# Load-carrying 7-inch FPV quadcopter

**Who and why**
- A national civil protection agency equips fire and mountain rescue teams through a framework tender.
- Pilots fly by the on-board camera to put radios, lines and first-aid loads where people can't reach quickly.
- Crews fly hard and break things, so repair in the field counts as much as the purchase.

**Volume and price**
- 5,000 a year, ready to pair with the agency's radios, without battery or straps.
- Mid-priced. Price ranks the bids that meet the needs below.

**Targets**
- Payload 3 kg, besides a battery of up to 0.8 kg.
- Full thrust at least twice the loaded weight.
- Continuous draw up to 1,800 W.
- At most 700 g without battery.
- Fits a compartment 450 x 420 mm in plan, with propellers on.
- Camera tilt set by hand, from level to at least 35° up.
- A damaged arm or motor is changed in the field with hand keys and without soldering.

**Environment**
- Outdoors in dry weather, dust included, up to 40 °C. Rain is not required.

**Must work with**
- The agency's six-cell packs, 22.2 V, with XT60 plugs.
- Its analogue 5.8 GHz goggles, at 2.5 W under its own licence, with SMA antennas.
- Its 915 MHz control radios.
- Its stock of spares: 19 mm cameras, and boards on the 30.5 mm square hole pattern.

**Design reasoning**

**What 3 kg does to a 7-inch aircraft**

The payload sets nearly everything. With 3 kg, a 0.8 kg pack and an airframe of about 0.7 kg I lift 4.5 kg, or 44.1 N, which is 11.0 N a rotor. Twice the weight is 88 N. I design for 25 N a rotor, 100 N in all, a ratio of 2.3.

A 177.8 mm disc has 0.0248 m². Ideal hover power is 11.0^1.5 / √(2 × 1.225 × 0.0248) = 148 W. At 60% rotor efficiency the shaft needs about 247 W. Speed goes with the root of thrust, so hover runs at 21,500 × √(11.0/25) = 14,300 rpm and asks 0.165 N·m. Full thrust asks 0.165 × 25/11.0 = 0.375 N·m.

I choose a 28 x 9 mm stator wound for 1,300 rpm/V, which gives 7.3 mN·m/A. A 7 mm one would have 0.15 N·m at 20 A continuously, and the loaded hover asks 10% more than that. An 8 mm one would give 0.17 N·m, which a small error in the rotor efficiency uses up. The 9 mm one gives 0.15 × 9/7 = 0.19 N·m at 26 A, 15% above the hover, and costs about 9 g a motor over the 7 mm one. That margin is still the tightest point of the aircraft. For five seconds I allow 52 A, which gives 0.38 N·m. That is 1% above full thrust's need, so a stand has to show whether 25 N is reached; twice the weight asks 0.33 N·m.

**Where the rotors go**

The compartment would allow motors 272 x 242 mm apart. That makes each arm 34 mm longer and raises its root moment by about 30%. Going the other way, a 191 mm square would bring the discs to 6.6 mm from the centreline, through the body. I settle on 226 mm across and 191 mm fore and aft. The discs then clear each other by 13 mm along the aircraft and 48 mm across it, with the narrow body between them. The front tips turn level with the top plate and pass its edge with 3.1 mm to spare. The swept outline is 404 x 369 mm.

Pack and payload go on top. Slung below, they would need legs taller than themselves. On top, the aircraft can stand on its screw heads. But only 48 mm is free between the discs, and a wider load would lie just above the blades, so I have to ask the agency for the widths of its packs and loads.

**Arms that come off**

A one-piece cross would save joints, but one bent arm would scrap it. I use four separate arms, 5 mm thick, each with a pointed root in a socket of a centre key. Bottom plate and decks clamp it with two M3 screws 12 mm apart. At 25 N the outer screw takes 25 × 122/12 = 254 N. If the plates give no help, the arm section there, (14 − 3.1) × 5 mm, sees 25 × 110 = 2,750 N·mm, or 61 MPa. Beside the inner weight-saving window, 1,750 N·mm on 8.3 × 5 mm gives about 50 MPa. 7075-T6 yields near 500 MPa.

Woven carbon is the real alternative for the plates. At the same sizes it is over 40% lighter, and it springs back from knocks that bend aluminium. I take aluminium because the decks are also the speed controller's heat sink, and because clinch nuts hold in 6061 by making it flow into their undercut. Whether the mass limit allows it is still open. Arms, key and top plate are 7075; decks and bottom plate are 6061. All are routed from sheet, which asks for rounded inner corners, and for relieved corners where the square tabs of the camera cheeks enter.

The top plate is 2 mm thick on eight posts. At full thrust, pack and payload press on it with about 84 N; I allow 87 N. Spread over the 84.6 mm between the middle posts, this gives 499 N·mm at the triangular windows, where 12.7 mm of width is left: 59 MPa.

**A motor that takes knocks on its nut**

The base is a turned 7075 tube with a 604 bearing at each end and the stator bonded outside. The shaft is hardened 420 stainless. Its shoulder stands on the upper inner ring, so a blow on the propeller goes through steel into the base, and the bell stays 0.7 mm off the winding. Below, a 2 mm O-ring squeezed to 1.45 mm takes up end play and preloads both bearings, by an estimated 30 N against 25 N of thrust. That margin depends on tolerances and has to be measured. Fourteen magnets sit in a mild steel ring with a 1.2 mm wall, at a 0.4 mm air gap. Taking out the end screw frees the rotor.

The propellers are injection moulded in PA6-GF30, two of each hand, with diagonal rotors alike. At 20,000 propellers a year a mould is the obvious route, and it gives the blade its twist at no extra cost.

**Heat and current**

The speed controller's bridges use 1.8 mΩ transistors. Conduction alone is 4 × 2 × 26² × 0.0018 = 9.7 W; with switching I estimate 17 W. Two soft pads, 23 x 9 mm, fill the 5.6 mm gap to the decks. At 6 W/mK the pair has 2.3 K/W, so 17 W costs about 39 K. The decks pass the heat to the arms, which lie in the propellers' wash. A window through decks, key and bottom plate airs the board from below.

The video transmitter takes 9 W and radiates 2.5 W. The other 6.5 W goes into a finned aluminium profile.

The loaded hover takes 4 × 247 W at the shafts. At 84% efficiency that is about 1,180 W from the pack, or 53 A, against the XT60's nominal 60 A. Full throttle is 208 A, far above it, and 52 A in each 30 A motor plug. I allow this for five-second bursts only. Whether the plugs bear even those has to be measured before release; if not, the plugs or the thrust must change. A pilot can hold full throttle longer, and a plug that melts drops the aircraft. So after five seconds the flight controller eases the current back towards 60 A, but always leaves enough to climb: with the pack down to 20 V, hover alone takes 1,180/20 = 59 A, and a climb goes past the plug's rating. The voltage at which a loaded flight must end is still to be set. How soon it may allow another burst is to be tested. Some catalogues give both plug ratings as short-time values, so the plugs' warming in hover is to be tested too. There is no fuse; unplugging the pack isolates the aircraft.

**Fitting the bay**

The bay is 25 mm high. Speed controller and flight controller stand on silicone grommets on the 30.5 mm pattern, and their screw tips end 2 mm under the top plate. The 19 mm camera hangs between two phenolic laminate cheeks. One screw a side is the pivot, and a second runs in an arc slot that stops the tilt at 0 and 40°.

A flexible TPU moulding on the rear posts carries the SMA socket, leaning 21° aft, and the 915 MHz dipole. It gives in a crash, but also lets the antenna lean further at full throttle. Wound stators, bearings, magnets, radios, lens, connectors and fasteners are bought.

Battery leads are 12 AWG and leave through a notch in the top plate's tail. Three 18 AWG wires run along each arm under a plastic cover to a three-pin plug near the body. The battery and camera leads are tied to the middle posts. The receiver's plug has five ways and the transmitter's four, so the 5 V receiver can't be plugged into 9 V.

**Building and mending it**

Screws stand up through the bottom plate and guide key and decks into place. Their nuts stay finger tight until the arms have slid into their sockets. Then come motors, heat pads, boards, radios, tail and camera, and last the top plate, antenna and propellers. To change an arm I undo its plug, take out two screws from below and draw it out with its motor. The wire cover is bonded, so a motor is best changed as a complete arm.

**Check against the brief**

- Payload 3 kg: not yet shown. At full thrust the arms see 61 MPa and the top plate 59, of about 500, but the decks' bending at the arm roots has to be worked out. Hover asks 0.165 N·m of each motor against 0.19 continuous; lasting flight at full load is still to be tested.
- Thrust: 2.3 times the weight on paper, for five seconds at a time; to be tested on a stand.
- Draw: missed. 1,800 W is 81 A through a 60 A XT60, and with these propellers it asks 0.165 × (1,800/1,180)^(2/3) = 0.22 N·m of each motor, against 0.19 continuous. At its nominal 60 A the plug allows 60 × 22.2 = 1,332 W, which I state as the aircraft's rating. That is above the loaded hover's 1,180 W; the plug's warming there is to be tested. The rating asks about 0.18 N·m of each motor, too near 0.19 to be sure without a run. The packs fix the plug, and drawing 1,800 W through a larger one would overload the motors, so I ask the agency: is the loaded hover's 1,180 W enough? If not, the packs' plug and the motors have to be worked out anew.
- Mass: specified at 700 g. The pieces add up to about 659 g and the leads to some 27 g, which makes 686 g. The boards are counted bare, and their components may use up the other 14 g. Whether 700 g holds is to be weighed.
- Plan size: 404 x 369 mm, in 450 x 420 mm. Met.
- Camera tilt: 0 to 40°, where 35° is asked, set by hand once its four M2 screws are slackened with a key. Met.
- Field repair: hand keys and one plug an arm, without soldering. The plates stay clamped on a key nominally as thick as the arm, so whether an arm draws out by hand is to be tested.
- 40 °C and dust: to be tested. Bearings are shielded but the boards are open.
- Packs, goggles and antennas: the standard plugs and the 5.8 GHz band fit, but the goggles' antennas must match the aircraft's circular polarisation. To be tested with the agency's set.
- Control radios: the 915 MHz band fits, but pairing also depends on the receiver's protocol. To be tested with the agency's radios.
- Spares: they fit the hole patterns, but a camera needs a second M2 side hole 4.6 mm from its pivot for the tilt stop, and a speed controller must turn its hot side to the pads. To be tested with the agency's stock.
- Price: not costed; it must be, for 5,000 a year, before the bid.

The weak spots are the hover margin, the mass, the plugs above hover current, and hard landings. I expect arm roots and decks to start bending at about 200 N on one motor. Carbon would bear more. Loaded drop tests must show before release whether arms and decks have to be stronger.

**What comes next**

The model that follows has no plug or motors for a lasting 1,800 W. Besides the sums and tests named above, its release waits for three points:

1. Run the motor at the loaded hover's torque and at 0.18 N·m, in air of 40 °C.
2. Try the current limit on the thrust stand.
3. Get the agency's answers on the draw and on the widths of its packs and loads.

design.py (build123d, millimetres) builds the pieces and their assembly, and ends with product, the parts list, where each made piece names the folder of its shop programs. Its other words: bodies: what moves as one, the first standing still; joins: how the copies of a body hold; joints: a tree, each at 0 in the pose drawn; holds_by: the pair that keeps a setting, or hand, or load; stops: copies that meet at the end of a range; cables: drawn only; order: each copy with the way it comes from, and how far; show: about six seconds of the product at work; in_place: wound, tied or threaded where it sits; carries: the load of its use; yearly: how many are made in a year; spec: the ratings, loads, sizes and flows of such a product; drives: what moves each axis; tools: tool points with their payload; balances: it walks, flies, swims or balances; tolerances: datums, sizes and fits that matter, by piece. Part 1 of 2:

FILE: design.py
import functools
import math

from build123d import *

# The nose points to -y, the aircraft's left is +x. Outlines are corners (x, y, radius).

# ---- Heights
HEAD_H = 1.65  # the aircraft stands on its M3 button heads
DECK_T, ARM_T, TOP_T, BAY_H = 2, 5, 2, 25
Z_BOTTOM = HEAD_H
Z_ARM = Z_BOTTOM + DECK_T
Z_DECK = Z_ARM + ARM_T
Z_BAY = Z_DECK + DECK_T
Z_TOP = Z_BAY + BAY_H
Z_PAD = Z_TOP + TOP_T

# ---- Frame
MOTOR_X, MOTOR_Y, ARM_ANGLE = 113, 95.5, 35
CORNERS = {"front left": (1, -1), "front right": (-1, -1), "rear right": (-1, 1), "rear left": (1, 1)}
M3_CLEAR, M3_FITTED, PRESS_NUT_HOLE = 3.2, 3.1, 4.2  # the M3 clinch nuts make the 6061 decks flow into their undercut
ARM_SCREWS = (-110, -122)  # along the arm from the motor
MOTOR_PCD, SHAFT_CLEAR = 19, 12  # 28-series motor foot, 4 x M3
ARM_HALF = [(22, 0, 3), (17, 6.5, 5), (12.5, 8, 4), (7, 13.5, 6), (-9, 13.5, 5), (-18, 5.5, 12), (-103, 7, 30), (-120, 7, 6), (-131, 0, 2.5)]
ARM_WINDOW, ARM_WINDOWS_AT = (16, 4.5, 2.1), (-45, -64)  # under the wire cover, where the arm bends little
STACK_PITCH = 30.5  # 30.5 x 30.5 board pattern
STANDOFFS = [(17.5, -83), (12, -42.3), (12, 42.3), (12.5, 103.7)]
STANDOFF_D, STANDOFF_THREAD = 5, 8
LOBE = [(19.5, 11, 20), (22.5, 20, 20), (30.5, 30, 2.5)]  # over and under each arm root
DECK_GAP, DECK_WAIST, CENTRE_WINDOW = 0.1, 19.5, (20, 26, 5)  # the window lies over those of key and bottom plate, and airs the speed controller
DECK_FORK = [(CENTRE_WINDOW[0] / 2, CENTRE_WINDOW[1] / 2, CENTRE_WINDOW[2]), (CENTRE_WINDOW[0] / 2, DECK_GAP, 0), (DECK_WAIST, DECK_GAP, 0)]
BOTTOM_QUARTER, BOTTOM_WINDOW = [*LOBE, (22.5, 41.5, 3), (8, 32.5, 10)], (23, 33, 5)
KEY_W, KEY_L, KEY_PLAY = 39, 56, 0.1
KEY_WINDOW_QUARTER = [(4, 25, 3), (4, BOTTOM_WINDOW[1] / 2, 2), (BOTTOM_WINDOW[0] / 2, BOTTOM_WINDOW[1] / 2, BOTTOM_WINDOW[2])]
FRONT_DECK_HALF = [*[(x, -y, r) for x, y, r in DECK_FORK + LOBE], (18.2, -47.5, 8), (18.2, -76, 4), (24, -81, 4), (23, -91, 12), (17.5, -99.5, 6), (10.5, -101.5, 2.5), (7, -95, 5)]
REAR_DECK_HALF = [*DECK_FORK, *LOBE, (18.2, 47.5, 6), (19.5, 56, 6), (19.5, 94, 5), (16.7, 98, 5), (16.7, 110, 4)]
DECK_WINDOW_R, FRONT_DECK_WINDOWS, REAR_DECK_WINDOWS = 3, [(-79, 13, 18), (-57, 13, 18), (-38, 13, 12)], [(41, 13, 16), (63, 21, 20), (83, 21, 12)]  # middle, width, length
TOP_HALF = [(0, -84.8, 10), (7.5, -87.7, 10), (10.5, -94, 2), (17, -93, 9), (21.8, -85, 8), (21.7, -79.5, 3), (18.2, -72.5, 3), (18.2, -48.5, 4), (19.7, -45.5, 4), (19.7, -39, 5),
            (16, -32.5, 4), (16, 35.5, 4), (19.7, 41, 4), (19.7, 48.5, 4), (17, 53, 4), (11.5, 87, 4), (16.7, 93.5, 3), (16.7, 106.5, 4), (9.5, 111, 2), (6, 103, 6), (0, 98.5, 6)]
DIAMOND_Y, DIAMOND_W, DIAMOND_L = -50.7, 21, 18.5
TOP_TRIANGLES = [[(2, -29.7, 1.1), (13, -29.7, 1.1), (2, -17.5, 1.1)], [(2, 31.5, 1.1), (2, 19.3, 1.1), (13, 31.5, 1.1)]]
TOP_SLOT = [(5, 52, 1.1), (9, 49.5, 1.1), (8.5, 59, 3), (10.8, 64.5, 3), (8.8, 76, 1.1), (5, 76, 1.1), (6.3, 65, 2), (4.3, 60, 2)]

# ---- Camera cheeks; their outline is (y, height above the deck)
CHEEK_T, CAMERA_BAY = 2, 19.1  # 19 mm camera format
CHEEK_TABS = [(-84, 6), (-59.3, 4.5)]  # middle, length
TAB_PLAY, DOGBONE_D, TAB_RELIEF, TAB_TIP_R = 0.2, 1.2, 2.2, 0.6
CHEEK_NOSE = [(-93, BAY_H, 5), (-101, 20, 12), (-105.5, 12.5, 1), (-97, 7, 4), (-95.5, 0, 1)]
CHEEK_BACK = -53
CHEEK_WINDOW = [(-78, 5, 2), (-58, 5, 2), (-58, 20, 2), (-72, 20, 2)]
PIVOT_Y, PIVOT_H, M2_CLEAR = -87, BAY_H / 2, 2.2
TILT, TILT_MAX, TILT_SCREW_R = 12, 40, 4.6  # a second screw runs in an arc slot

# ---- Battery pads
PAD_T, STUD_H, STUD_W, STUD_PITCH = 1.6, 0.4, 1.2, 1.7
FRONT_PAD_Y = 0.7
FRONT_PAD_QUARTER = [(16, 18, 1), (9.3, 25, 1), (5, 21, 1), (6.2, 17.5, 2), (6, 8.8, 2), (3.3, 5, 2)]
REAR_PAD = [(10.3, 46.5, 1), (17.3, 54, 1), (17, 58, 2), (11.5, 92, 2), (5, 97, 1), (1.8, 94, 1), (2.2, 85, 2), (8, 79.5, 2), (9.3, 65, 2), (6.7, 61, 2), (7, 53, 2)]

# ---- Motor, 2809
MOTOR_D, MOTOR_H = 33.4, 36.5
FOOT_D, FOOT_H, FLANGE_TOP = 26, 2.2, 3.6
VENT_D, VENT_R, WIRE_NOTCH_W, WIRE_NOTCH_R = 5, 11.5, 7.4, 8.5
BEARING_D, BEARING_BORE, BEARING_W, INNER_RING_D, BEARING_SHOULDER_D = 12, 4, 4, 6.2, 10.4  # 604ZZ
BALL_D, BALL_CIRCLE, RACE_PLAY = 2, 7.6, 0.01  # the row of balls is drawn as one ring
STATOR_D, STATOR_BORE, STATOR_H, Z_STATOR, STATOR_SEAT_D = 28, 14, 9, 7, 15.6
SLOTS, YOKE_D, TOOTH_W, SHOE_T, SLOT_MOUTH, COIL_HEAD = 12, 18, 2.4, 1, 1.7, 1.6  # each tooth carries a whole pole's flux
TUBE_TOP = Z_STATOR + STATOR_H
Z_BEARINGS = (FOOT_H, TUBE_TOP - BEARING_W)
GLUE_PLAY, RING_PLAY, LEAD_IN, SEAT_PRESS = 0.04, 0.02, 0.3, 0.01
POLES, AIR_GAP, MAGNET_T, MAGNET_ARC = 14, 0.4, 1.1, 20  # leaves the flux ring a wall of 1.2, which carries the magnets' flux under 1.7 T
COMB_H, COMB_ARC = 1.2, MAGNET_ARC + 0.4  # teeth on the bell's spigot space the magnets
RING_BORE = STATOR_D + 2 * (AIR_GAP + MAGNET_T)
RING_BOTTOM, RING_TOP = 4.6, 18
SPIGOT_BORE, BELL_CEILING, RIM_TOP, BELL_TOP, BELL_SEAT_D, BELL_HUB_D = 29, 18.3, 19.6, 21.5, 14, 9
SPOKES, SPOKE_W, WINDOW_IN, WINDOW_OUT, WINDOW_R = 6, 1.8, 8.3, 14.3, 1.6
SHOULDER_D, RELIEF_D, RELIEF_R = 6, 3.8, 0.5  # the shaft's shoulder stands on the upper inner ring, and keeps the bell off the winding in a crash
COLLAR_D, COLLAR_FOOT, COLLAR_TOP, BELL_BORE, SHAFT_PRESS = 7.5, TUBE_TOP + 0.5, 17.9, 5.2, 0.03
O_RING_CORD, O_RING_GAP = 2, 1.45  # between two washers under the lower inner ring: takes up the end play and preloads both bearings with about 30 N
WASHER_D, SHIM_T, END_WASHER_T, END_WASHER_BORE = 8, 0.5, 0.8, 2.7  # DIN 988 shim and DIN 9021 washer
JOURNAL_PLAY = 0.01  # the shaft slides through the bearings, and the rotor lifts off when the end screw is out
PROP_THREAD, PROP_PITCH, THREAD_START, TIP_HOLE_D, TIP_HOLE_L = 5, 0.8, 24, 2, 5  # M5 propeller seat, right-hand on all four, with a lock nut
END_SCREW, END_SCREW_DEPTH = 2.5, 6

# ---- Propeller, 7 x 4 x 3; stations are (radius, half width, pitch angle, thickness, thickness of the tail)
PROP_D, BLADES, HUB_D, HUB_H, HUB_BORE, CAMBER = 177.8, 3, 13.5, 7, 5.1, 0.07
HUB_DRAFT, HUB_POCKET_D, HUB_POCKET_H = 1, 1.9, 5  # a pocket cores out the hub behind each blade
BLADE_Z, BLADE_CONE, ROOT_R = 3.2, 1.8, 1  # the sections' centroids lie on one straight line, coned so that the blade's own pull cancels the bending by its thrust
TAIL_T, SECTION_POINTS = 0.5, 40
BLADE = [(3, 4.2, 8, 4.1, 2.6), (9, 5.8, 14, 3.6, 1.6), (15, 7.6, 17, 2.7, 0.7), (24, 8.8, 18, 2, TAIL_T), (35, 9.2, 18.5, 1.7, TAIL_T), (46, 9, 17.5, 1.55, TAIL_T),
         (57, 8.3, 15.5, 1.4, TAIL_T), (68, 6.9, 13.5, 1.25, TAIL_T), (79, 4.9, 11.5, 1.05, TAIL_T), (PROP_D / 2 - 0.05, 2.6, 10.5, 0.8, TAIL_T)]
PROP_ANGLES = {"front left": 45, "front right": 111, "rear right": 109, "rear left": 49}

# ---- Along each arm, from the motor
WIRE_D = 2.2  # 18 AWG silicone
COVER_AT, COVER_L, COVER_W, COVER_H, COVER_WALL = -56, 41, 9.2, 3.5, 1
TAPE_AT, TAPE_W, TAPE_T = -26, 9, 0.4
PLUG_AT, PLUG_SIDE, PLUG_Z, PLUG_RISE, PLUG_YAW = -93, 2.2, 10.6, 14, 11
PLUG_W, PLUG_H, PLUG_L, PLUG_PITCH = 11, 5.4, 11, 3.2  # MR30

# ---- Board stack
BOARD_T, GROMMET_HOLE, GROMMET_D, GROMMET_FLANGE, NUT_H = 1.6, 4, 6.5, 3.2, 2.4
GROMMET_H = BOARD_T + 2 * GROMMET_FLANGE
Z_ESC = Z_BAY + NUT_H + GROMMET_FLANGE
Z_FC = Z_ESC + GROMMET_H
ESC_W, ESC_L, ESC_TAB_W, ESC_TAB_END, FC_W, BOARD_R = 42, 44, 19, 26.5, 38, 3
PHASE_X, PHASE_PITCH, BATTERY_PAD = 18.9, 4.2, (5, 23.6)
PHASE_YS = [(k - 2.5) * PHASE_PITCH for k in range(6)]
GAP_PAD_X, GAP_PAD_W, GAP_PAD_L = 14.8, 9, 23  # soft insulating pads, 6 thick when free, lead the MOSFETs' heat into the decks
SIGNAL_PADS_X, SIGNAL_PITCH, CAMERA_PADS = 17.4, 2.3, [(7.3 + 1.6 * k, -17.3) for k in range(3)]
VTX_SOCKET_X, VTX_WAYS, RX_SOCKET_X, RX_WAYS = 4.2, 4, -4.7, 5  # the 5 V receiver's plug is too wide for the 9 V socket
SOCKET_INSET, SOCKET_H, LEAD_PLUG_L, TONGUE = 0.6, 2.9, 1.8, 1.3  # JST SH, 1 mm pitch
CAP_D, CAP_L, CAP_Y, CAP_LEG_D, CAP_LEG_PITCH = 10, 20, 29, 0.8, 5
TIE_W, TIE_T, TIE_SLANT, TIE_LOOP, Z_TIE = 2.5, 0.8, 25, 7, Z_BAY + 13.5  # cable ties
LEAD_TIE_L, CAMERA_TIE_L, CAP_TIE_L, CAP_TIE_Y = 9.3, 6.8, 20, 34

# ---- Video transmitter and receiver
VTX_Y, VTX_W, SPACER_H, VTX_PLUG_Y = 75, 36, 4, -2.5
Z_VTX = Z_BAY + SPACER_H
SINK_H, SINK_BASE, SINK_EDGE_W, SINK_EDGE_H, FINS, FIN_T, FIN_PITCH = 7, 2.6, 5.7, 4, 9, 1.1, 2.6
SHROUD_T, SHROUD_BEND, SHROUD_PLAY, SHROUD_LEG, SHROUD_VENT = 0.5, 0.6, 0.3, 4.5, (31, 5 * FIN_PITCH + 1, 1.5)  # the sink's cover; its vent lies over five fins
PIGTAIL_D, MMCX_W, MMCX_FERRULE_D, MMCX_FERRULE_L, PIGTAIL_SLEEVE_L = 1.8, 3.8, 2.6, 5, 10
RX_Y, RX_W, RX_L, RX_H = 102, 12, 16, 3.6

# ---- Camera; z is its optical axis, from the pivot
CAM_W, CAM_R, CAM_FRONT, CAM_REAR, CAM_WALL, DRAFT = 19, 2, 4, -5.5, 1.8, 0.6
LENS_THREAD, LENS_PITCH, LENS_TUBE_D, LENS_TUBE_END, LENS_D, LENS_END = 12, 0.5, 15, 7.5, 14, 17.5  # M12 x 0.5 board lens
SENSOR_W, SENSOR_T, SENSOR_LEDGE, SENSOR_CORNER, CAM_ROOM = 14.6, 1, -2, 3.6, 13
INSERT_D, INSERT_L, WAVE_WASHER_T = 3, 3, 0.5  # the cheeks bear on M2 heat-set inserts
BACK_T, BACK_SCREW_AT, BACK_PILOT, BACK_PILOT_L, BACK_CLEAR, BACK_WINDOW = 1.5, 7.1, 1.4, 4.1, 1.9, (7, 4)

# ---- Tail mount, antennas and power plug
MOUNT_BLOCK = [(8.3, 99, 3), (16.7, 94.5, 2), (16.7, 108, 3.5), (8.3, 108, 3.5)]
MOUNT_PLAY, STRUT_T, STRUT_L, STRUT_ROOT, STRUT_ANGLE = 0.2, 3.2, 30, (14.1, 105.5), 71
STRUT_WINDOW = [(110.5, 3, 1), (126.5, 3, 1), (126.5, 7.5, 1), (110.5, 13.5, 1)]  # (y, height above the deck)
SHELF_T, SMA_HOLE = 3, 6.5
SHELF_HALF = [(14.5, -6.5, 0), (15.5, -3.5, 0), (8.8, -0.5, 3), (7.5, 7, 3), (3.3, 10, 2), (3.8, 12.5, 2), (8.5, 15.8, 6), (22, 17.5, 0), (22.8, 20.3, 0)]
SHELF_RIB, RIB_FOOT = [(4.5, 107.3, 0), (11, 105, 0), (14, 107.5, 0), (8.2, 112, 2), (7, 118.7, 1), (4.5, 118.7, 0)], 7  # from each block past the socket, down to this height above the deck
HEX_BOSS_HALF, HEX_DEPTH, HEX_PLAY = [(5.5, 106, 0), (5.5, 118.3, 0)], 2, 0.1  # a pocket under the shelf keeps the socket's hexagon from turning
ANTENNA_Y, ANTENNA_Z, ANTENNA_LEAN = 113, Z_BAY + 17, 21
SMA_D, SMA_PITCH, SMA_AF, SMA_L, SMA_NUT_H = 6.35, 0.706, 8, 7, 2  # SMA, 1/4-36
STEM_D, COAX_D, PIN_D, Z_RADOME = 4, 3.6, 0.9, 112
FERRULE_D, SLEEVE_T, SLEEVE_L = 5.6, 0.4, 14
RADOME_D, RADOME_TOP_D, RADOME_H, RADOME_WALL, RADOME_R, DIMPLE_D, DIMPLE_H = 31.5, 24.5, 16.5, 1.2, 3, 13, 0.6
FLOOR_T, FLOOR_RIM, FLOOR_COLLAR = 1.5, 1.5, 3
LEAF_WIRE, LEAF_R, LEAF_SPAN, LEAF_BEND, LEAF_TILT, LEAF_INNER, Z_LEAF = 0.8, 13.2, 115, 1.2, 45, 0.92, Z_RADOME + 5.5  # cloverleaf; each lobe is a 5.8 GHz wavelength round
LEAF_LEG, LEAF_CORNER = math.sqrt((LEAF_R - LEAF_BEND) ** 2 - LEAF_BEND ** 2), math.degrees(math.asin(LEAF_BEND / (LEAF_R - LEAF_BEND)))
DIPOLE_Y, DIPOLE_Z, DIPOLE_L, DIPOLE_D, DIPOLE_GRIP, DIPOLE_CATCH = 131, Z_BAY + 3, 146, 1.5, 0.2, 0.8
DIPOLE_BLOCK, DIPOLE_NECK_D = (11, 4.5, 3.6), 2.6
CRADLE = [(1.3, 125.3, 0), (3.6, 125.3, 0), (8.4, 128.2, 0), (8.4, 130.2, 0), (5.5, 130.2, 0), (5.5, 128.7, 0), (1.3, 128.7, 0)]  # each side of the dipole's block and neck
XT_Y, XT_Z, XT_LEAN, XT_W, XT_T, XT_L, XT_SHEATH, XT_PITCH = 111.5, Z_PAD + 16, 27, 15.6, 8.1, 16, 7.5, 7.2  # XT60
XT_GRIP, XT_GRIP_RIBS, XT_GRIP_PITCH = (9.5, 6, 0.3), 4, 1.2

BASE = (Align.CENTER, Align.CENTER, Align.MIN)
HANG = (Align.CENTER, Align.CENTER, Align.MAX)


def outline(corners):
    """A face of straights and arcs through corners (x, y, radius)."""
    if sum(a[0] * b[1] - b[0] * a[1] for a, b in zip(corners, [*corners[1:], corners[0]])) < 0:
        corners = corners[::-1]
    points, bends = [Vector(x, y) for x, y, _ in corners], []
    for k, (point, (_, _, radius)) in enumerate(zip(points, corners)):
        before, after = (points[k - 1] - point).normalized(), (points[(k + 1) % len(points)] - point).normalized()
        reach = radius / math.tan(math.radians(before.get_angle(after)) / 2)
        bends.append((point + before * reach, point + after * reach, -before))
    edges = [Edge.make_line(a[1], b[0]) for a, b in zip(bends, [*bends[1:], bends[0]]) if (a[1] - b[0]).length > 1e-6]
    edges += [Edge.make_tangent_arc(start, way, end) for start, end, way in bends if (start - end).length > 1e-6]
    face = Face(Wire(edges))
    return Sketch([face if face.normal_at().Z > 0 else -face])


def flipped(corners):
    return [(-x, y, r) for x, y, r in corners[::-1]]


def both_sides(half):
    return half + flipped([c for c in half if c[0]])


def both_ends(half):
    return half + [(x, -y, r) for x, y, r in half[::-1] if y]


def section(points):
    """A half section through (radius, height), to be revolved about z."""
    with BuildSketch(Plane.XZ) as sketch:
        Polygon(*points, align=None)
    return sketch.sketch


def left_right(points):
    return [(side * x, y) for x, y in points for side in (1, -1)]


def square(pitch, y=0):
    return left_right([(pitch / 2, y - pitch / 2), (pitch / 2, y + pitch / 2)])


def arm_place(corner, z=0):
    """Origin on the motor's axis, x outward along the arm."""
    sx, sy = CORNERS[corner]
    return Location((sx * MOTOR_X, sy * MOTOR_Y, z), sy * (ARM_ANGLE if sx > 0 else 180 - ARM_ANGLE))


def arm_screws(end=None):
    return [tuple((arm_place(c) * Pos(s, 0)).position)[:2] for c, (_, sy) in CORNERS.items() if end in (None, sy) for s in ARM_SCREWS]


def deck_screws(end):
    return [(x, y) for x, y in left_right(STANDOFFS) + square(STACK_PITCH) if y * end > 0]


MOTOR_SCREWS = square(MOTOR_PCD / math.sqrt(2))
TAB_SLOTS = [(side * (CAMERA_BAY + CHEEK_T) / 2, y, CHEEK_T + TAB_PLAY, length + TAB_PLAY) for y, length in CHEEK_TABS for side in (1, -1)]


def tab_slots():
    with BuildSketch() as sketch:
        for x, y, width, length in TAB_SLOTS:
            with Locations((x, y)):
                Rectangle(width, length)
                with GridLocations(width, length, 2, 2):
                    Circle(DOGBONE_D / 2)
    return sketch.sketch


def slot_mouths(face):
    """A lead-in for each tab, cut into the face from which it enters."""
    with BuildPart() as mouths:
        with BuildSketch(face):
            for x, y, width, length in TAB_SLOTS:
                with Locations((x, y)):
                    Rectangle(width + 2 * LEAD_IN, length + 2 * LEAD_IN)
        extrude(amount=-LEAD_IN, taper=45)
    return mouths.part


def deck_windows(windows):
    with BuildSketch() as sketch:
        for y, width, length in windows:
            with Locations((0, y)):
                RectangleRounded(width, length, DECK_WINDOW_R)
    return sketch.sketch


# ======== Frame


def make_top_plate():
    diamond = both_sides([(0, DIAMOND_Y - DIAMOND_L / 2, 1.2), (DIAMOND_W / 2, DIAMOND_Y, 1.2), (0, DIAMOND_Y + DIAMOND_L / 2, 1.2)])
    with BuildPart() as plate:
        extrude(outline(both_sides(TOP_HALF)), TOP_T)
        extrude(outline(diamond), TOP_T, mode=Mode.SUBTRACT)
        for window in (*TOP_TRIANGLES, TOP_SLOT):
            extrude(outline(window), TOP_T, mode=Mode.SUBTRACT)
            extrude(outline(flipped(window)), TOP_T, mode=Mode.SUBTRACT)
        extrude(tab_slots(), TOP_T, mode=Mode.SUBTRACT)
        add(slot_mouths(Plane((0, 0, 0), x_dir=(-1, 0, 0), z_dir=(0, 0, -1))), mode=Mode.SUBTRACT)
        with Locations(*left_right(STANDOFFS)):
            Hole(M3_CLEAR / 2)
    return plate.part


def make_front_deck():
    with BuildPart() as deck:
        extrude(outline(both_sides(FRONT_DECK_HALF)), DECK_T)
        extrude(deck_windows(FRONT_DECK_WINDOWS), DECK_T, mode=Mode.SUBTRACT)
        extrude(tab_slots(), DECK_T, mode=Mode.SUBTRACT)
        add(slot_mouths(Plane.XY.offset(DECK_T)), mode=Mode.SUBTRACT)
        with Locations(*deck_screws(-1)):
            Hole(M3_CLEAR / 2)
        with Locations(*arm_screws(-1)):
            Hole(PRESS_NUT_HOLE / 2)
    return deck.part


def make_rear_deck():
    with BuildPart() as deck:
        extrude(outline(both_sides(REAR_DECK_HALF)), DECK_T)
        extrude(deck_windows(REAR_DECK_WINDOWS), DECK_T, mode=Mode.SUBTRACT)
        with Locations(*deck_screws(1), *square(STACK_PITCH, VTX_Y)):
            Hole(M3_CLEAR / 2)
        with Locations(*arm_screws(1)):
            Hole(PRESS_NUT_HOLE / 2)
    return deck.part


def make_bottom_plate():
    with BuildPart() as plate:
        extrude(outline(both_sides(both_ends(BOTTOM_QUARTER[::-1]))), DECK_T)
        with Locations(*arm_screws(), *square(STACK_PITCH)):
            Hole(M3_CLEAR / 2)
        with BuildSketch():
            RectangleRounded(*BOTTOM_WINDOW)
        extrude(amount=DECK_T, mode=Mode.SUBTRACT)
    return plate.part


def make_centre_key():
    """Lies between the four arm roots, and has a socket for the point of each"""
    root, window = offset(outline(both_ends(ARM_HALF)), KEY_PLAY), outline(both_sides(both_ends(KEY_WINDOW_QUARTER)))
    with BuildPart() as key:
        with BuildSketch() as blank:
            Rectangle(KEY_W, KEY_L)
            with Locations(*[arm_place(c) for c in CORNERS]):
                add(root, mode=Mode.SUBTRACT)
            fillet([v for v in blank.vertices() if abs(v.X) > KEY_W / 2 - 0.01 or abs(v.Y) > KEY_L / 2 - 0.01], 0.6)
            add(window, mode=Mode.SUBTRACT)
        extrude(amount=ARM_T)
        with Locations(*square(STACK_PITCH)):
            Hole(M3_CLEAR / 2)
    return key.part


def make_arm():
    with BuildPart() as arm:
        extrude(outline(both_ends(ARM_HALF)), ARM_T)
        with BuildSketch():
            with Locations(*[(s, 0) for s in ARM_WINDOWS_AT]):
                RectangleRounded(*ARM_WINDOW)
        extrude(amount=ARM_T, mode=Mode.SUBTRACT)
        with Locations(*MOTOR_SCREWS):
            Hole(M3_CLEAR / 2)
        with Locations(*[(s, 0) for s in ARM_SCREWS]):
            Hole(M3_FITTED / 2)
        Hole(SHAFT_CLEAR / 2)
    return arm.part


def tabbed_edge(level, height):
    """The corners of a cheek's edge from nose to tail: each tab has a relief for the cutter at both sides."""
    dip, r, corners = level - math.copysign(TAB_RELIEF / 2, height), TAB_RELIEF / 2 - 0.05, []
    for y, length in CHEEK_TABS:
        a, b = y - length / 2, y + length / 2
        corners += [(a - TAB_RELIEF, level, 0), (a - TAB_RELIEF, dip, r), (a, dip, r), (a, level + height, TAB_TIP_R), (b, level + height, TAB_TIP_R), (b, dip, r), (b + TAB_RELIEF, dip, r), (b + TAB_RELIEF, level, 0)]
    return corners


def make_cheek():
    edge = CHEEK_NOSE + tabbed_edge(0, -DECK_T) + [(CHEEK_BACK, 0, 1), (CHEEK_BACK, BAY_H, 1)] + tabbed_edge(BAY_H, TOP_T)[::-1]
    slack = math.degrees((M2_CLEAR - 2) / 2 / TILT_SCREW_R)
    with BuildPart() as cheek:
        extrude(outline(edge), CHEEK_T)
        extrude(outline(CHEEK_WINDOW), CHEEK_T, mode=Mode.SUBTRACT)
        with BuildSketch():
            with BuildLine():
                travel = CenterArc((PIVOT_Y, PIVOT_H), TILT_SCREW_R, 270 - TILT_MAX + slack, TILT_MAX - 2 * slack, mode=Mode.PRIVATE)
            SlotArc(travel, M2_CLEAR)
        extrude(amount=CHEEK_T, mode=Mode.SUBTRACT)
        with Locations((PIVOT_Y, PIVOT_H)):
            Hole(M2_CLEAR / 2)
    return cheek.part


def make_standoff():
    with BuildPart() as post:
        Cylinder(STANDOFF_D / 2, BAY_H, align=BASE)
        chamfer(post.edges().filter_by(GeomType.CIRCLE), 0.2)
        with Locations(Plane.XY.offset(BAY_H), -Plane.XY):
            Hole(3 / 2, STANDOFF_THREAD)
            Hole(2.5 / 2, STANDOFF_THREAD + 1.5)
    return post.part


def treaded_pad(corners):
    """A rubber pad with a diamond tread."""
    shape = outline(corners)
    field, box = offset(shape, -STUD_W * 0.7).face(), shape.bounding_box()
    step = STUD_PITCH / math.sqrt(2)
    grid = [(i * step, j * step) for i in range(int(box.min.X / step), int(box.max.X / step) + 1) for j in range(int(box.min.Y / step), int(box.max.Y / step) + 1) if (i + j) % 2]
    with BuildPart() as stud:
        with BuildSketch():
            Rectangle(STUD_W, STUD_W, rotation=45)
        extrude(amount=STUD_H, taper=25)
    with BuildPart() as pad:
        extrude(shape, PAD_T)
        with Locations(*[(x, y, PAD_T) for x, y in grid if field.is_inside((x, y, 0))]):
            add(stud.part)
    return pad.part


def make_front_pad():
    return treaded_pad(both_ends(FRONT_PAD_QUARTER))


@functools.cache
def make_left_rear_pad():
    return treaded_pad(REAR_PAD)


def make_right_rear_pad():
    with BuildPart() as pad:
        add(mirror(make_left_rear_pad(), Plane.YZ, mode=Mode.PRIVATE))
    return pad.part


# ======== Motor and propeller

VENTS = [(VENT_R, 0), (0, VENT_R), (0, -VENT_R)]
TUBE_D = STATOR_BORE - GLUE_PLAY
SPIGOT_D, SPIGOT_FOOT = RING_BORE - RING_PLAY, TUBE_TOP - COMB_H
BEARING_SEAT_D = BEARING_D - SEAT_PRESS


def make_motor_base():
    seat, c = BEARING_SEAT_D / 2, LEAD_IN
    lower, upper = Z_BEARINGS[0] + BEARING_W, Z_BEARINGS[1]
    with BuildPart() as base:
        revolve(section([(seat + c, 0), (FOOT_D / 2, 0), (FOOT_D / 2, FOOT_H), (MOTOR_D / 2, FOOT_H), (MOTOR_D / 2, FLANGE_TOP), (STATOR_SEAT_D / 2, FLANGE_TOP),
                         (STATOR_SEAT_D / 2, Z_STATOR), (TUBE_D / 2, Z_STATOR), (TUBE_D / 2, TUBE_TOP - c), (TUBE_D / 2 - c, TUBE_TOP), (seat + c, TUBE_TOP), (seat, TUBE_TOP - c),
                         (seat, upper), (BEARING_SHOULDER_D / 2, upper), (BEARING_SHOULDER_D / 2, lower), (seat, lower), (seat, c)]), Axis.Z)
        with BuildSketch():
            with Locations((-WIRE_NOTCH_R, 0)):
                RectangleRounded(MOTOR_D / 2, WIRE_NOTCH_W, 2.1, align=(Align.MAX, Align.CENTER))
            with Locations(*VENTS):
                Circle(VENT_D / 2)
            with Locations(*MOTOR_SCREWS):
                Circle(3 / 2)
        extrude(amount=FLANGE_TOP, mode=Mode.SUBTRACT)
    return base.part


def bell_window():
    with BuildSketch() as window:
        Circle(WINDOW_OUT)
        Circle(WINDOW_IN, mode=Mode.SUBTRACT)
        for side in (1, -1):
            split(bisect_by=Plane.XZ.rotated((0, 0, side * 180 / SPOKES)).offset(side * SPOKE_W / 2), keep=Keep.TOP if side > 0 else Keep.BOTTOM)
        fillet(window.vertices(), WINDOW_R)
    return window.sketch


def make_bell():
    c, window = LEAD_IN, bell_window()
    with BuildPart() as bell:
        revolve(section([(BELL_BORE / 2 + c, COLLAR_TOP), (BELL_HUB_D / 2, COLLAR_TOP), (BELL_HUB_D / 2, BELL_CEILING), (SPIGOT_BORE / 2, BELL_CEILING), (SPIGOT_BORE / 2, SPIGOT_FOOT),
                         (SPIGOT_D / 2 - c, SPIGOT_FOOT), (SPIGOT_D / 2, SPIGOT_FOOT + c), (SPIGOT_D / 2, RING_TOP), (MOTOR_D / 2, RING_TOP), (MOTOR_D / 2, RIM_TOP - 2 * c), (MOTOR_D / 2 - 2 * c, RIM_TOP),
                         (WINDOW_OUT, RIM_TOP), (BELL_SEAT_D / 2, BELL_TOP), (BELL_BORE / 2, BELL_TOP), (BELL_BORE / 2, COLLAR_TOP + c)]), Axis.Z)
        with BuildSketch(Plane.XY.offset(BELL_CEILING)):
            with PolarLocations(0, SPOKES):
                add(window)
        extrude(amount=BELL_TOP - BELL_CEILING, mode=Mode.SUBTRACT)
        with BuildSketch(Plane.XY.offset(SPIGOT_FOOT)):
            with PolarLocations(MOTOR_D / 8, POLES):
                side = math.tan(math.radians(COMB_ARC / 2)) * MOTOR_D / 8
                Polygon((0, -side), (MOTOR_D / 2, -5 * side), (MOTOR_D / 2, 5 * side), (0, side), align=None)
        extrude(amount=COMB_H, mode=Mode.SUBTRACT)
    return bell.part


def make_flux_ring():
    with BuildPart() as ring:
        with BuildSketch(Plane.XY.offset(RING_BOTTOM)):
            Circle(MOTOR_D / 2)
            Circle(RING_BORE / 2, mode=Mode.SUBTRACT)
        extrude(amount=RING_TOP - RING_BOTTOM)
        chamfer(ring.edges().group_by(Axis.Z)[-1].sort_by(SortBy.RADIUS)[0], LEAD_IN)
    return ring.part


JOURNAL_D, SEAT_D = BEARING_BORE - JOURNAL_PLAY, BELL_BORE + SHAFT_PRESS
Z_SHIM = Z_BEARINGS[0] - SHIM_T
SHAFT_FOOT, SEAT_TOP = Z_SHIM - O_RING_GAP, BELL_TOP - 0.2


def make_shaft():
    c = LEAD_IN
    with BuildPart() as shaft:
        revolve(section([(0, SHAFT_FOOT), (JOURNAL_D / 2 - c, SHAFT_FOOT), (JOURNAL_D / 2, SHAFT_FOOT + c), (JOURNAL_D / 2, TUBE_TOP), (SHOULDER_D / 2, TUBE_TOP), (SHOULDER_D / 2, COLLAR_FOOT),
                         (COLLAR_D / 2, COLLAR_FOOT), (COLLAR_D / 2, COLLAR_TOP), (SEAT_D / 2, COLLAR_TOP), (SEAT_D / 2, SEAT_TOP - c),
                         (PROP_THREAD / 2, SEAT_TOP), (PROP_THREAD / 2, MOTOR_H - 0.5), (PROP_THREAD / 2 - 0.5, MOTOR_H), (0, MOTOR_H)]), Axis.Z)
        with BuildSketch(Plane.XZ):  # the grinding wheel's run-out
            with Locations((RELIEF_D / 2, TUBE_TOP)):
                SlotOverall(4 * RELIEF_R, 2 * RELIEF_R, align=(Align.MIN, Align.MAX))
        revolve(axis=Axis.Z, mode=Mode.SUBTRACT)
        with Locations((0, 0, MOTOR_H)):
            Hole(TIP_HOLE_D / 2, TIP_HOLE_L)
        with Locations(-Plane.XY.offset(SHAFT_FOOT)):
            Hole(END_SCREW / 2, END_SCREW_DEPTH)
            Hole(2.05 / 2, END_SCREW_DEPTH + 1.5)
    return shaft.part


@functools.cache
def make_stator_core():
    with BuildPart() as core:
        with BuildSketch(Plane.XY.offset(Z_STATOR)):
            Circle(STATOR_D / 2)
            Circle(STATOR_D / 2 - SHOE_T, mode=Mode.SUBTRACT)
            with PolarLocations(STATOR_D / 2, SLOTS, 180 / SLOTS):
                Rectangle(4 * SHOE_T, SLOT_MOUTH, mode=Mode.SUBTRACT)
            with PolarLocations((STATOR_D - SHOE_T) / 4, SLOTS):
                Rectangle((STATOR_D - SHOE_T) / 2, TOOTH_W)
            Circle(YOKE_D / 2)
            Circle(STATOR_BORE / 2, mode=Mode.SUBTRACT)
        extrude(amount=STATOR_H)
    return core.part


def make_winding():
    """Twelve coils and the ring of wires that links them."""
    inner, outer, foot = YOKE_D / 2 + 0.1, STATOR_D / 2 - SHOE_T - 0.4, Z_STATOR - COIL_HEAD
    with BuildPart() as coil:
        for radius in (inner, outer):
            with BuildSketch(Plane.YZ.offset(radius)):
                with Locations((0, Z_STATOR + STATOR_H / 2)):
                    RectangleRounded(2 * radius * math.tan(math.pi / SLOTS) - 0.6, STATOR_H + 2 * COIL_HEAD, COIL_HEAD)
        loft()
        with Locations((outer, 0, Z_STATOR)):
            Box(outer, TOOTH_W, STATOR_H, align=BASE, mode=Mode.SUBTRACT)
    with BuildPart() as winding:
        with BuildSketch(Plane.XY.offset(foot - 0.4)):
            Circle(inner + 0.8)
            Circle(inner - 0.6, mode=Mode.SUBTRACT)
        extrude(amount=1.2)
        with PolarLocations(0, SLOTS):
            add(coil.part)
    return winding.part


def make_magnet():
    inner, outer = RING_BORE / 2 - MAGNET_T, (RING_BORE - GLUE_PLAY) / 2
    with BuildPart() as magnet:
        revolve(section([(inner, Z_STATOR), (outer, Z_STATOR), (outer, TUBE_TOP), (inner, TUBE_TOP)]), Axis.Z, MAGNET_ARC)
    return magnet.part


def blade_depth(station, across):
    """The aerofoil's thickness: a round nose at across = 1, thickest a third of the chord behind it, and a thin rounded tail at -1."""
    _, half, _, thick, tail = station
    return math.sqrt((1 - across) / 2) * (1.3 * (thick - 0.6 * tail) * (1 + across) + tail * math.tanh(2 * math.sqrt((1 + across) * half / tail)))


def blade_line(station, steps):
    """Points of the camber line, placed so that the section's centroid lies on the stacking line."""
    radius, half, angle, _, _ = station
    camber = lambda u: Vector(0, u, u * math.tan(math.radians(angle)) + CAMBER * (1 - u ** 2)) * half
    strips = {u: blade_depth(station, u) for u in ((2 * k + 1) / SECTION_POINTS - 1 for k in range(SECTION_POINTS))}
    centroid = sum((camber(u) * depth for u, depth in strips.items()), Vector()) / sum(strips.values())
    return [Vector(radius, 0, BLADE_Z + radius * math.tan(math.radians(BLADE_CONE))) + camber(u) - centroid for u in steps]


def blade_section(station):
    turns = [2 * math.pi * k / SECTION_POINTS for k in range(SECTION_POINTS)]
    steps = [-math.cos(turn) for turn in turns]
    points = [point + (0, 0, math.copysign(blade_depth(station, u) / 2, math.sin(turn))) for point, u, turn in zip(blade_line(station, steps), steps, turns)]
    return Face(Wire([Edge.make_spline(points, periodic=True, parameters=list(range(SECTION_POINTS + 1)))]))


@functools.cache
def make_ccw_propeller():
    with BuildPart() as blade:
        loft([blade_section(station) for station in BLADE])
    with BuildPart() as propeller:
        Cone(HUB_D / 2, HUB_D / 2 - HUB_H * math.tan(math.radians(HUB_DRAFT)), HUB_H, rotation=(0, 0, 180 / BLADES), align=BASE)
        with PolarLocations(0, BLADES):
            add(blade.part)
        fillet(propeller.faces().filter_by(GeomType.CONE).edges().filter_by(GeomType.BSPLINE), ROOT_R)
        with BuildSketch():
            Circle(HUB_BORE / 2)
        extrude(amount=HUB_H, taper=-DRAFT, mode=Mode.SUBTRACT)
        with BuildSketch(Plane.XY.offset(HUB_H)):
            with PolarLocations((HUB_D + HUB_BORE) / 4, BLADES):
                Circle(HUB_POCKET_D / 2)
        extrude(amount=-HUB_POCKET_H, taper=HUB_DRAFT, mode=Mode.SUBTRACT)
    return propeller.part


def make_cw_propeller():
    with BuildPart() as propeller:
        add(mirror(make_ccw_propeller(), Plane.XZ, mode=Mode.PRIVATE))
    return propeller.part


# ======== Wiring along the arms

COVER_SECTION = both_sides([(COVER_W / 2 - 0.6, COVER_H, 0), (COVER_W / 2, COVER_H - 0.6, 0), (COVER_W / 2, 0, 0), (COVER_W / 2 - COVER_WALL, 0, 0), (COVER_W / 2 - COVER_WALL, COVER_H - COVER_WALL, 0)])


def make_wire_cover():
    with BuildPart() as cover:
        extrude(Plane.YZ * outline(COVER_SECTION), COVER_L / 2, both=True)
    return cover.part


def make_tape():
    half = 5.75
    inside = outline(both_sides([(half, -ARM_T, 0), (half, 0, 0), (1.5 * WIRE_D + 0.3, WIRE_D + 0.2, 0)]))
    with BuildPart() as tape:
        extrude(Plane.YZ * offset(inside, TAPE_T), TAPE_W / 2, both=True)
        extrude(Plane.YZ * inside, TAPE_W / 2, both=True, mode=Mode.SUBTRACT)
    return tape.part


def motor_connector(male):
    """One half of an MR30 pair with its wire sheath; the halves meet at x = 0."""
    with BuildPart() as half:
        with BuildSketch(Plane.YZ):
            RectangleRounded(PLUG_W - 0.8, PLUG_H - 0.6, 1)
        extrude(amount=PLUG_L / 2)
        with BuildSketch(Plane.YZ.offset(PLUG_L / 2)):
            RectangleRounded(PLUG_W, PLUG_H, 1)
        extrude(amount=PLUG_L / 2)
        with BuildSketch(Plane.YZ):
            RectangleRounded(PLUG_W - 2.4, PLUG_H - 2.2, 0.6)
        extrude(amount=-4 if male else 4, mode=Mode.ADD if male else Mode.SUBTRACT)
        with Locations(Plane.YZ.offset(PLUG_L)):
            with GridLocations(PLUG_PITCH, 1, 3, 1):
                Hole(WIRE_D / 2 + 0.1, 3)
        with Locations((PLUG_L / 2, 0, PLUG_H / 2)):
            with GridLocations(1, PLUG_PITCH, 1, 3):
                Box(1.6, 1.4, 0.7, align=HANG, mode=Mode.SUBTRACT)  # windows at the sheath's catches
    return half.part


def make_motor_plug():
    return motor_connector(True)


def make_motor_socket():
    return motor_connector(False)


# ======== Boards

ESC_HALF = [(ESC_W / 2, -ESC_L / 2, BOARD_R), (ESC_W / 2, ESC_L / 2, BOARD_R), (ESC_TAB_W / 2, ESC_L / 2, 1), (ESC_TAB_W / 2, ESC_TAB_END, 1)]


def make_speed_controller():
    with BuildPart() as board:
        extrude(outline(both_sides(ESC_HALF)), BOARD_T)
        with Locations(*square(STACK_PITCH)):
            Hole(GROMMET_HOLE / 2)
    return board.part


def make_flight_controller():
    with BuildPart() as board:
        with BuildSketch():
            RectangleRounded(FC_W, FC_W, BOARD_R)
        extrude(amount=BOARD_T)
        with Locations(*square(STACK_PITCH)):
            Hole(GROMMET_HOLE / 2)
    return board.part


def make_grommet():
    with BuildPart() as grommet:
        Cylinder(GROMMET_D / 2, GROMMET_H, align=BASE)
        chamfer(grommet.edges().filter_by(GeomType.CIRCLE), 0.6)
        with BuildSketch(Plane.XY.offset(GROMMET_FLANGE)):
            Circle(GROMMET_D)
            Circle(GROMMET_HOLE / 2, mode=Mode.SUBTRACT)
        extrude(amount=BOARD_T, mode=Mode.SUBTRACT)
        Hole(3.05 / 2)
    return grommet.part


def make_gap_pad():
    """As squeezed between the decks and the speed controller; the low-side MOSFETs sink into it."""
    with BuildPart() as pad:
        Box(GAP_PAD_W, GAP_PAD_L, Z_ESC - Z_BAY, align=BASE)
    return pad.part


def make_solder_joint():
    with BuildPart() as joint:
        with BuildSketch():
            RectangleRounded(3, 2.8, 1.3)
        extrude(amount=2.2)
        fillet(joint.edges().group_by(Axis.Z)[-1], 1.2)
    return joint.part


def lead_plug(ways):
    """A JST SH plug; its tongue enters the socket along y."""
    with BuildPart() as plug:
        Box(ways + 2, LEAD_PLUG_L, SOCKET_H, align=(Align.CENTER, Align.MAX, Align.MIN))
        with Locations((0, 0, SOCKET_H / 2)):
            Box(ways + 0.5, TONGUE, TONGUE, align=(Align.CENTER, Align.MIN, Align.CENTER))
        with Locations(Plane.XZ.offset(LEAD_PLUG_L)):
            with Locations((0, SOCKET_H / 2)):
                with GridLocations(1, 1, ways, 1):
                    Hole(0.45, 1)
    return plug.part


def cable_tie(length, width, radius):
    """As drawn tight, with its tail cut off."""
    with BuildPart() as tie:
        with BuildSketch():
            RectangleRounded(length + 2 * TIE_T, width + 2 * TIE_T, radius + TIE_T)
            RectangleRounded(length, width, radius, mode=Mode.SUBTRACT)
        extrude(amount=TIE_W / 2, both=True)
        with Locations((0, -width / 2 - TIE_T / 2)):
            Box(3.5, 2, TIE_W + 1.5, align=(Align.CENTER, Align.MAX, Align.CENTER))
    return tie.part


def make_lead_tie():
    return cable_tie(LEAD_TIE_L, TIE_LOOP, 2.4)


def make_camera_tie():
    return cable_tie(CAMERA_TIE_L, TIE_LOOP, 2.4)


def make_capacitor_tie():
    return cable_tie(CAP_TIE_L, CAP_D, CAP_D / 2 - 0.5)


def make_capacitor():
    with BuildPart() as can:
        Cylinder(CAP_D / 2, CAP_L, align=BASE)
        fillet(can.edges().filter_by(GeomType.CIRCLE), 0.8)
        with GridLocations(CAP_LEG_PITCH, 1, 2, 1):
            Cylinder(CAP_LEG_D / 2, CAP_Y - BATTERY_PAD[1] + 1, align=HANG)
    return can.part


def make_transmitter():
    with BuildPart() as module:
        with BuildSketch():
            RectangleRounded(VTX_W, VTX_W, 2)
        extrude(amount=BOARD_T)
        Box(23, 23, 1.5, align=HANG)  # screening can
        with Locations((0, -VTX_W / 2, -SOCKET_H / 2)):
            Box(6, 4.2, SOCKET_H, align=(Align.CENTER, Align.MIN, Align.CENTER))  # JST SH socket, 4 ways
            Box(4.5, 3, TONGUE, mode=Mode.SUBTRACT)
        with Locations(*square(STACK_PITCH)):
            Hole(M3_CLEAR / 2)
        with Locations(Plane.YZ.offset(VTX_W / 2 - 4)):
            with Locations((VTX_PLUG_Y, 0)):
                Cylinder(BOARD_T - 0.1, 4.5, align=BASE)  # MMCX socket
                Cylinder(1, 4.5, align=BASE, mode=Mode.SUBTRACT)
    return module.part


def make_mmcx_plug():
    with BuildPart() as plug:
        Box(MMCX_W, MMCX_W, MMCX_W, align=(Align.MIN, Align.CENTER, Align.CENTER))
        chamfer(plug.edges(), 0.4)
        with BuildSketch(Plane.YZ):
            Circle(1)
        extrude(amount=-3)
        with BuildSketch(Plane.XZ):
            with Locations((MMCX_W / 2, 0)):
                Circle(MMCX_FERRULE_D / 2)
        extrude(amount=-MMCX_FERRULE_L)
    return plug.part


def make_pigtail_sleeve():
    """Heat-shrink over the MMCX plug's ferrule and the start of its cable; z runs from the plug's middle."""
    ferrule, lead, foot, end = MMCX_FERRULE_D / 2, PIGTAIL_D / 2 + 0.05, MMCX_W / 2, MMCX_W / 2 + PIGTAIL_SLEEVE_L
    inside = [(ferrule, foot), (ferrule, MMCX_FERRULE_L), (lead, MMCX_FERRULE_L + 1.5), (lead, end)]
    with BuildPart() as sleeve:
        revolve(section(inside + [(r + SLEEVE_T, z) for r, z in inside[::-1]]), Axis.Z)
    return sleeve.part


def sink_section():
    edge = [(VTX_W / 2 - SINK_EDGE_W, SINK_BASE, 0), (VTX_W / 2 - SINK_EDGE_W, SINK_EDGE_H, 0), (VTX_W / 2, SINK_EDGE_H, 0), (VTX_W / 2, 0, 0)]
    middles = [(k - (FINS - 1) / 2) * FIN_PITCH for k in range(FINS)]
    fins = [(y + side * FIN_T / 2, z, 0) for y in middles for side, z in ((-1, SINK_BASE), (-1, SINK_H), (1, SINK_H), (1, SINK_BASE))]
    return flipped(edge) + fins + edge


def make_heat_sink():
    with BuildPart() as sink:
        extrude(Plane.YZ * outline(sink_section()), VTX_W / 2, both=True)
        with Locations(*square(STACK_PITCH)):
            Hole(3 / 2)
    return sink.part


def make_sink_cover():
    """Bonded on the tips of the fins at z = 0; its legs reach down over the sink's edges."""
    inner, outer = (VTX_W + SHROUD_PLAY) / 2, (VTX_W + SHROUD_PLAY) / 2 + SHROUD_T
    profile = both_sides([(outer, SHROUD_T, SHROUD_BEND + SHROUD_T), (outer, -SHROUD_LEG, 0), (inner, -SHROUD_LEG, 0), (inner, 0, SHROUD_BEND)])
    with BuildPart() as cover:
        extrude(Plane.YZ * outline(profile), VTX_W / 2, both=True)
        with BuildSketch():
            RectangleRounded(*SHROUD_VENT)
        extrude(amount=SHROUD_T, mode=Mode.SUBTRACT)
    return cover.part


def make_receiver():
    with BuildPart() as receiver:
        Box(RX_W, RX_L, RX_H, align=BASE)
        fillet(receiver.edges().filter_by(Axis.Y), 1.2)
    return receiver.part

# ======== Camera

CAMERA_SIDE_HOLES = (0, -TILT_SCREW_R)


def octagon(width, corner):
    with BuildSketch() as sketch:
        Rectangle(width, width)
        chamfer(sketch.vertices(), corner)
    return sketch.sketch


def camera_shell(lens_hole):
    """The housing as moulded."""
    with BuildPart() as shell:
        with BuildSketch(Plane.XY.offset(CAM_REAR)):
            RectangleRounded(CAMERA_BAY, CAMERA_BAY, CAM_R)
        extrude(amount=CAM_FRONT - CAM_REAR, taper=DRAFT)
        chamfer(shell.edges().group_by(Axis.Z)[-1], 0.5)
        with BuildSketch(Plane.XY.offset(CAM_FRONT)):
            Circle(LENS_TUBE_D / 2)
        extrude(amount=LENS_TUBE_END - CAM_FRONT, taper=DRAFT)
        extrude(Plane.XY.offset(CAM_REAR) * octagon(SENSOR_W + 0.4, SENSOR_CORNER), SENSOR_LEDGE - CAM_REAR, taper=DRAFT, mode=Mode.SUBTRACT)
        extrude(Plane.XY.offset(SENSOR_LEDGE) * octagon(CAM_ROOM, SENSOR_CORNER - 1), CAM_FRONT - CAM_WALL - SENSOR_LEDGE, taper=DRAFT, mode=Mode.SUBTRACT)
        with BuildSketch(Plane.XY):
            Circle(lens_hole / 2)
        extrude(amount=LENS_TUBE_END, mode=Mode.SUBTRACT, taper=DRAFT if lens_hole < LENS_THREAD else 0)
        for y, depth in ((BACK_SCREW_AT, CAM_FRONT - CAM_WALL - CAM_REAR), (-BACK_SCREW_AT, BACK_PILOT_L)):  # the lower pair stops short of the inserts
            with BuildSketch(Plane.XY.offset(CAM_REAR)):
                with Locations(*left_right([(BACK_SCREW_AT, y)])):
                    Circle(BACK_PILOT / 2)
            extrude(amount=depth, taper=DRAFT, mode=Mode.SUBTRACT)
    return shell.part


def make_camera_housing():
    with BuildPart() as housing:
        add(camera_shell(LENS_THREAD))
        with BuildSketch(Plane.YZ):
            with Locations(*[(y, 0) for y in CAMERA_SIDE_HOLES]):
                Circle(INSERT_D / 2)
        extrude(amount=CAM_W, both=True, mode=Mode.SUBTRACT)
    return housing.part


def make_camera_back():
    reach = SENSOR_LEDGE - SENSOR_T - CAM_REAR
    with BuildPart() as back:
        with BuildSketch(Plane.XY.offset(CAM_REAR)):
            RectangleRounded(CAM_W, CAM_W, CAM_R)
        extrude(amount=-BACK_T, taper=3)
        extrude(Plane.XY.offset(CAM_REAR) * octagon(SENSOR_W, SENSOR_CORNER), reach, taper=1)  # holds the sensor board on its ledge
        extrude(Plane.XY.offset(CAM_REAR + reach) * octagon(SENSOR_W - 2.2, SENSOR_CORNER - 0.6), -reach, taper=1, mode=Mode.SUBTRACT)
        with BuildSketch(Plane.XY.offset(CAM_REAR)):
            RectangleRounded(*BACK_WINDOW, 0.5)
            with Locations(*square(2 * BACK_SCREW_AT)):
                Circle(BACK_CLEAR / 2)
        extrude(amount=-BACK_T, mode=Mode.SUBTRACT)
    return back.part


def make_sensor_board():
    with BuildPart() as board:
        extrude(Plane.XY.offset(SENSOR_LEDGE) * octagon(SENSOR_W, SENSOR_CORNER), -SENSOR_T)
        with Locations((0, 0, SENSOR_LEDGE)):
            Box(7.5, 6.5, 0.8, align=BASE)  # image sensor
        with Locations((0, 0, SENSOR_LEDGE - SENSOR_T)):
            Box(5, SOCKET_H, 4, align=HANG)  # JST SH socket, 3 ways
        with Locations((0, 0, CAM_REAR - BACK_T)):
            Box(3.5, TONGUE, 3, mode=Mode.SUBTRACT)
    return board.part


def make_lens():
    thread, head = LENS_THREAD / 2, LENS_D / 2
    with BuildPart() as lens:
        revolve(section([(3, 1), (thread, 1), (thread, LENS_END - 6.5), (head, LENS_END - 5.5), (head, LENS_END - 0.4), (head - 0.4, LENS_END), (head - 1.3, LENS_END),
                         (head - 1.5, LENS_END - 0.5), (3.6, LENS_END - 0.8), (3.6, LENS_END - 1.2), (4, LENS_END - 1.2), (4, LENS_END - 3), (3, LENS_END - 3)]), Axis.Z)
    return lens.part


def make_lens_glass():
    with BuildPart() as glass:
        with BuildSketch(Plane.XZ):
            with BuildLine():
                Polyline((3.5, LENS_END - 1.2), (4, LENS_END - 1.2), (4, LENS_END - 3), (0, LENS_END - 3), (0, LENS_END - 0.2))
                TangentArc((0, LENS_END - 0.2), (3.5, LENS_END - 1.2), tangent=(1, 0))
            make_face()
        revolve(axis=Axis.Z)
    return glass.part


def make_lock_ring():
    with BuildPart() as ring:
        with BuildSketch():
            Circle(LENS_TUBE_D / 2 + 0.3)
            with PolarLocations(LENS_TUBE_D / 2 + 0.5, 24):
                Circle(0.5, mode=Mode.SUBTRACT)
        extrude(amount=2.2)
        Hole(LENS_THREAD / 2)
    return ring.part


# ======== Tail

ANTENNA = Location((0, ANTENNA_Y, ANTENNA_Z), (-ANTENNA_LEAN, 0, 0))


SHELF = Pos(0, 0, -Z_BAY) * ANTENNA


def strut_openings():
    """The window and the dipole's seat, as seen from the side."""
    with BuildSketch(Plane.YZ) as sketch:
        add(outline(STRUT_WINDOW))
        with Locations((DIPOLE_Y, DIPOLE_Z - Z_BAY)):
            Circle((DIPOLE_D - DIPOLE_GRIP) / 2)
            Rectangle(6, DIPOLE_CATCH, align=(Align.MIN, Align.CENTER))
    return sketch.sketch


def downstand(corners, foot):
    """A drafted wall that hangs from the shelf's top face down to the height foot."""
    top = ANTENNA_Z - Z_BAY + (ANTENNA_Y + 1 - min(y for _, y, _ in corners)) * math.tan(math.radians(ANTENNA_LEAN))
    with BuildPart() as wall:
        extrude(Pos(0, 0, top) * outline(corners), foot - top, taper=DRAFT)
        split(bisect_by=Plane(SHELF), keep=Keep.BOTTOM)
    return wall.part


def tail_mount_moulding():
    """Two blocks on the rear standoffs, a ribbed shelf for the SMA socket, and two struts and a cradle that hold the dipole; z = 0 is the deck."""
    rib, cradle = downstand(SHELF_RIB, RIB_FOOT), downstand(CRADLE, DIPOLE_Z - Z_BAY - DIPOLE_BLOCK[2] / 2)
    with BuildPart() as boss:
        add(downstand(both_sides(HEX_BOSS_HALF), RIB_FOOT))
        split(bisect_by=Plane(SHELF).offset(-SHELF_T - HEX_DEPTH), keep=Keep.TOP)
    with BuildPart() as mount:
        with BuildSketch(Plane.XY.offset(BAY_H)):
            with Locations(Location(STRUT_ROOT, STRUT_ANGLE)):
                RectangleRounded(STRUT_L, STRUT_T, 1, align=(Align.MIN, Align.CENTER))
        extrude(amount=-BAY_H, taper=DRAFT)
        split(bisect_by=Plane(SHELF), keep=Keep.BOTTOM)
        extrude(Pos(0, 0, BAY_H) * outline(MOUNT_BLOCK), -BAY_H, taper=DRAFT)
        add([rib, cradle])
        mirror(about=Plane.YZ)
        extrude(SHELF * outline(both_sides(SHELF_HALF)), SHELF_T / math.cos(math.radians(ANTENNA_LEAN)), dir=(0, 0, -1))
        add(boss.part)
        with BuildSketch(Plane(SHELF).offset(-SHELF_T)):
            RegularPolygon((SMA_AF + HEX_PLAY) / 2, 6, major_radius=False, rotation=30)
        extrude(amount=-HEX_DEPTH, mode=Mode.SUBTRACT)
        with Locations(*left_right(STANDOFFS[-1:])):
            Hole((STANDOFF_D + MOUNT_PLAY) / 2)
        extrude(strut_openings(), DIPOLE_L / 2, both=True, mode=Mode.SUBTRACT)
    return mount.part


def make_tail_mount():
    moulding = tail_mount_moulding()
    with BuildPart() as mount:
        add(moulding)
        with Locations(SHELF):
            Hole(SMA_HOLE / 2, SHELF_T)
    return mount.part


def make_sma_socket():
    with BuildPart() as socket:
        with BuildSketch(Plane.XY.offset(-SHELF_T)):
            RegularPolygon(SMA_AF / 2, 6, major_radius=False, rotation=30)
        extrude(amount=-1.8)
        with Locations((0, 0, -SHELF_T)):
            Cylinder(SMA_D / 2, SHELF_T + SMA_L, align=BASE)
            Box(5.6, 5.6, 7, align=HANG)
        with BuildSketch(Plane.XZ):
            with Locations((0, -SHELF_T - 4.5)):
                Circle(1.5)
        extrude(amount=7)
    return socket.part


def make_sma_plug():
    with BuildPart() as plug:
        with BuildSketch(Plane.XY.offset(SMA_NUT_H + 0.8)):
            RegularPolygon(SMA_AF / 2, 6, major_radius=False)
        extrude(amount=7)
        with Locations((0, 0, SMA_L)):
            Cylinder(FERRULE_D / 2, 7, align=BASE)
            Cylinder(SMA_D / 2, SMA_L, align=HANG, mode=Mode.SUBTRACT)
        with Locations((0, 0, SMA_L + 7)):
            Hole(COAX_D / 2, 5)
    return plug.part


def make_stem_sleeve():
    """Heat-shrink over the plug's ferrule and the foot of the stem."""
    foot, step, top = SMA_L + 3.3, SMA_L + 7, SMA_L + 3.3 + SLEEVE_L
    with BuildPart() as sleeve:
        revolve(section([(FERRULE_D / 2, foot), (FERRULE_D / 2 + SLEEVE_T, foot), (FERRULE_D / 2 + SLEEVE_T, top - 3), (STEM_D / 2 + SLEEVE_T, top), (STEM_D / 2, top), (STEM_D / 2, step), (FERRULE_D / 2, step)]), Axis.Z)
    return sleeve.part


def make_antenna_stem():
    top, foot = Z_LEAF + LEAF_WIRE / 4, SMA_L + 7
    with BuildPart() as stem:
        revolve(section([(0, foot - 5), (COAX_D / 2, foot - 5), (COAX_D / 2, foot), (STEM_D / 2, foot), (STEM_D / 2, Z_RADOME + FLOOR_T + FLOOR_COLLAR), (COAX_D / 2, Z_RADOME + FLOOR_T + FLOOR_COLLAR),
                         (COAX_D / 2, top), (PIN_D / 2, top), (PIN_D / 2, top + 2), (0, top + 2)]), Axis.Z)
    return stem.part


def make_antenna_leaf():
    with BuildPart() as leaf:
        with BuildLine() as path:
            ground = Line((COAX_D / 2, 0), (LEAF_LEG, 0))
            out = JernArc(ground @ 1, ground % 1, LEAF_BEND, 90 + LEAF_CORNER)
            bow = JernArc(out @ 1, out % 1, LEAF_R, LEAF_SPAN - 2 * LEAF_CORNER)
            back = JernArc(bow @ 1, bow % 1, LEAF_BEND, 90 + LEAF_CORNER)
            PolarLine(back @ 1, LEAF_LEG - LEAF_INNER, direction=back % 1)
        with BuildSketch(Plane.YZ.offset(COAX_D / 2)):
            Circle(LEAF_WIRE / 2)
        sweep(path=path.line)
    return leaf.part


def radome_body(inset):
    top, dimple = RADOME_H - inset, DIMPLE_D / 2 + inset / 2
    return Plane.XZ * outline([(0, 0, 0), (RADOME_D / 2 - inset, 0, 0), (RADOME_D / 2 - inset - 0.1, 3, 8), (RADOME_TOP_D / 2 - inset * 0.8, top, RADOME_R - inset),
                               (dimple + 0.8, top, 1), (dimple - 0.8, top - DIMPLE_H, 1), (0, top - DIMPLE_H, 0)])


def make_antenna_cap():
    with BuildPart() as cap:
        revolve(radome_body(0), Axis.Z)
        revolve(radome_body(RADOME_WALL), Axis.Z, mode=Mode.SUBTRACT)
    return cap.part
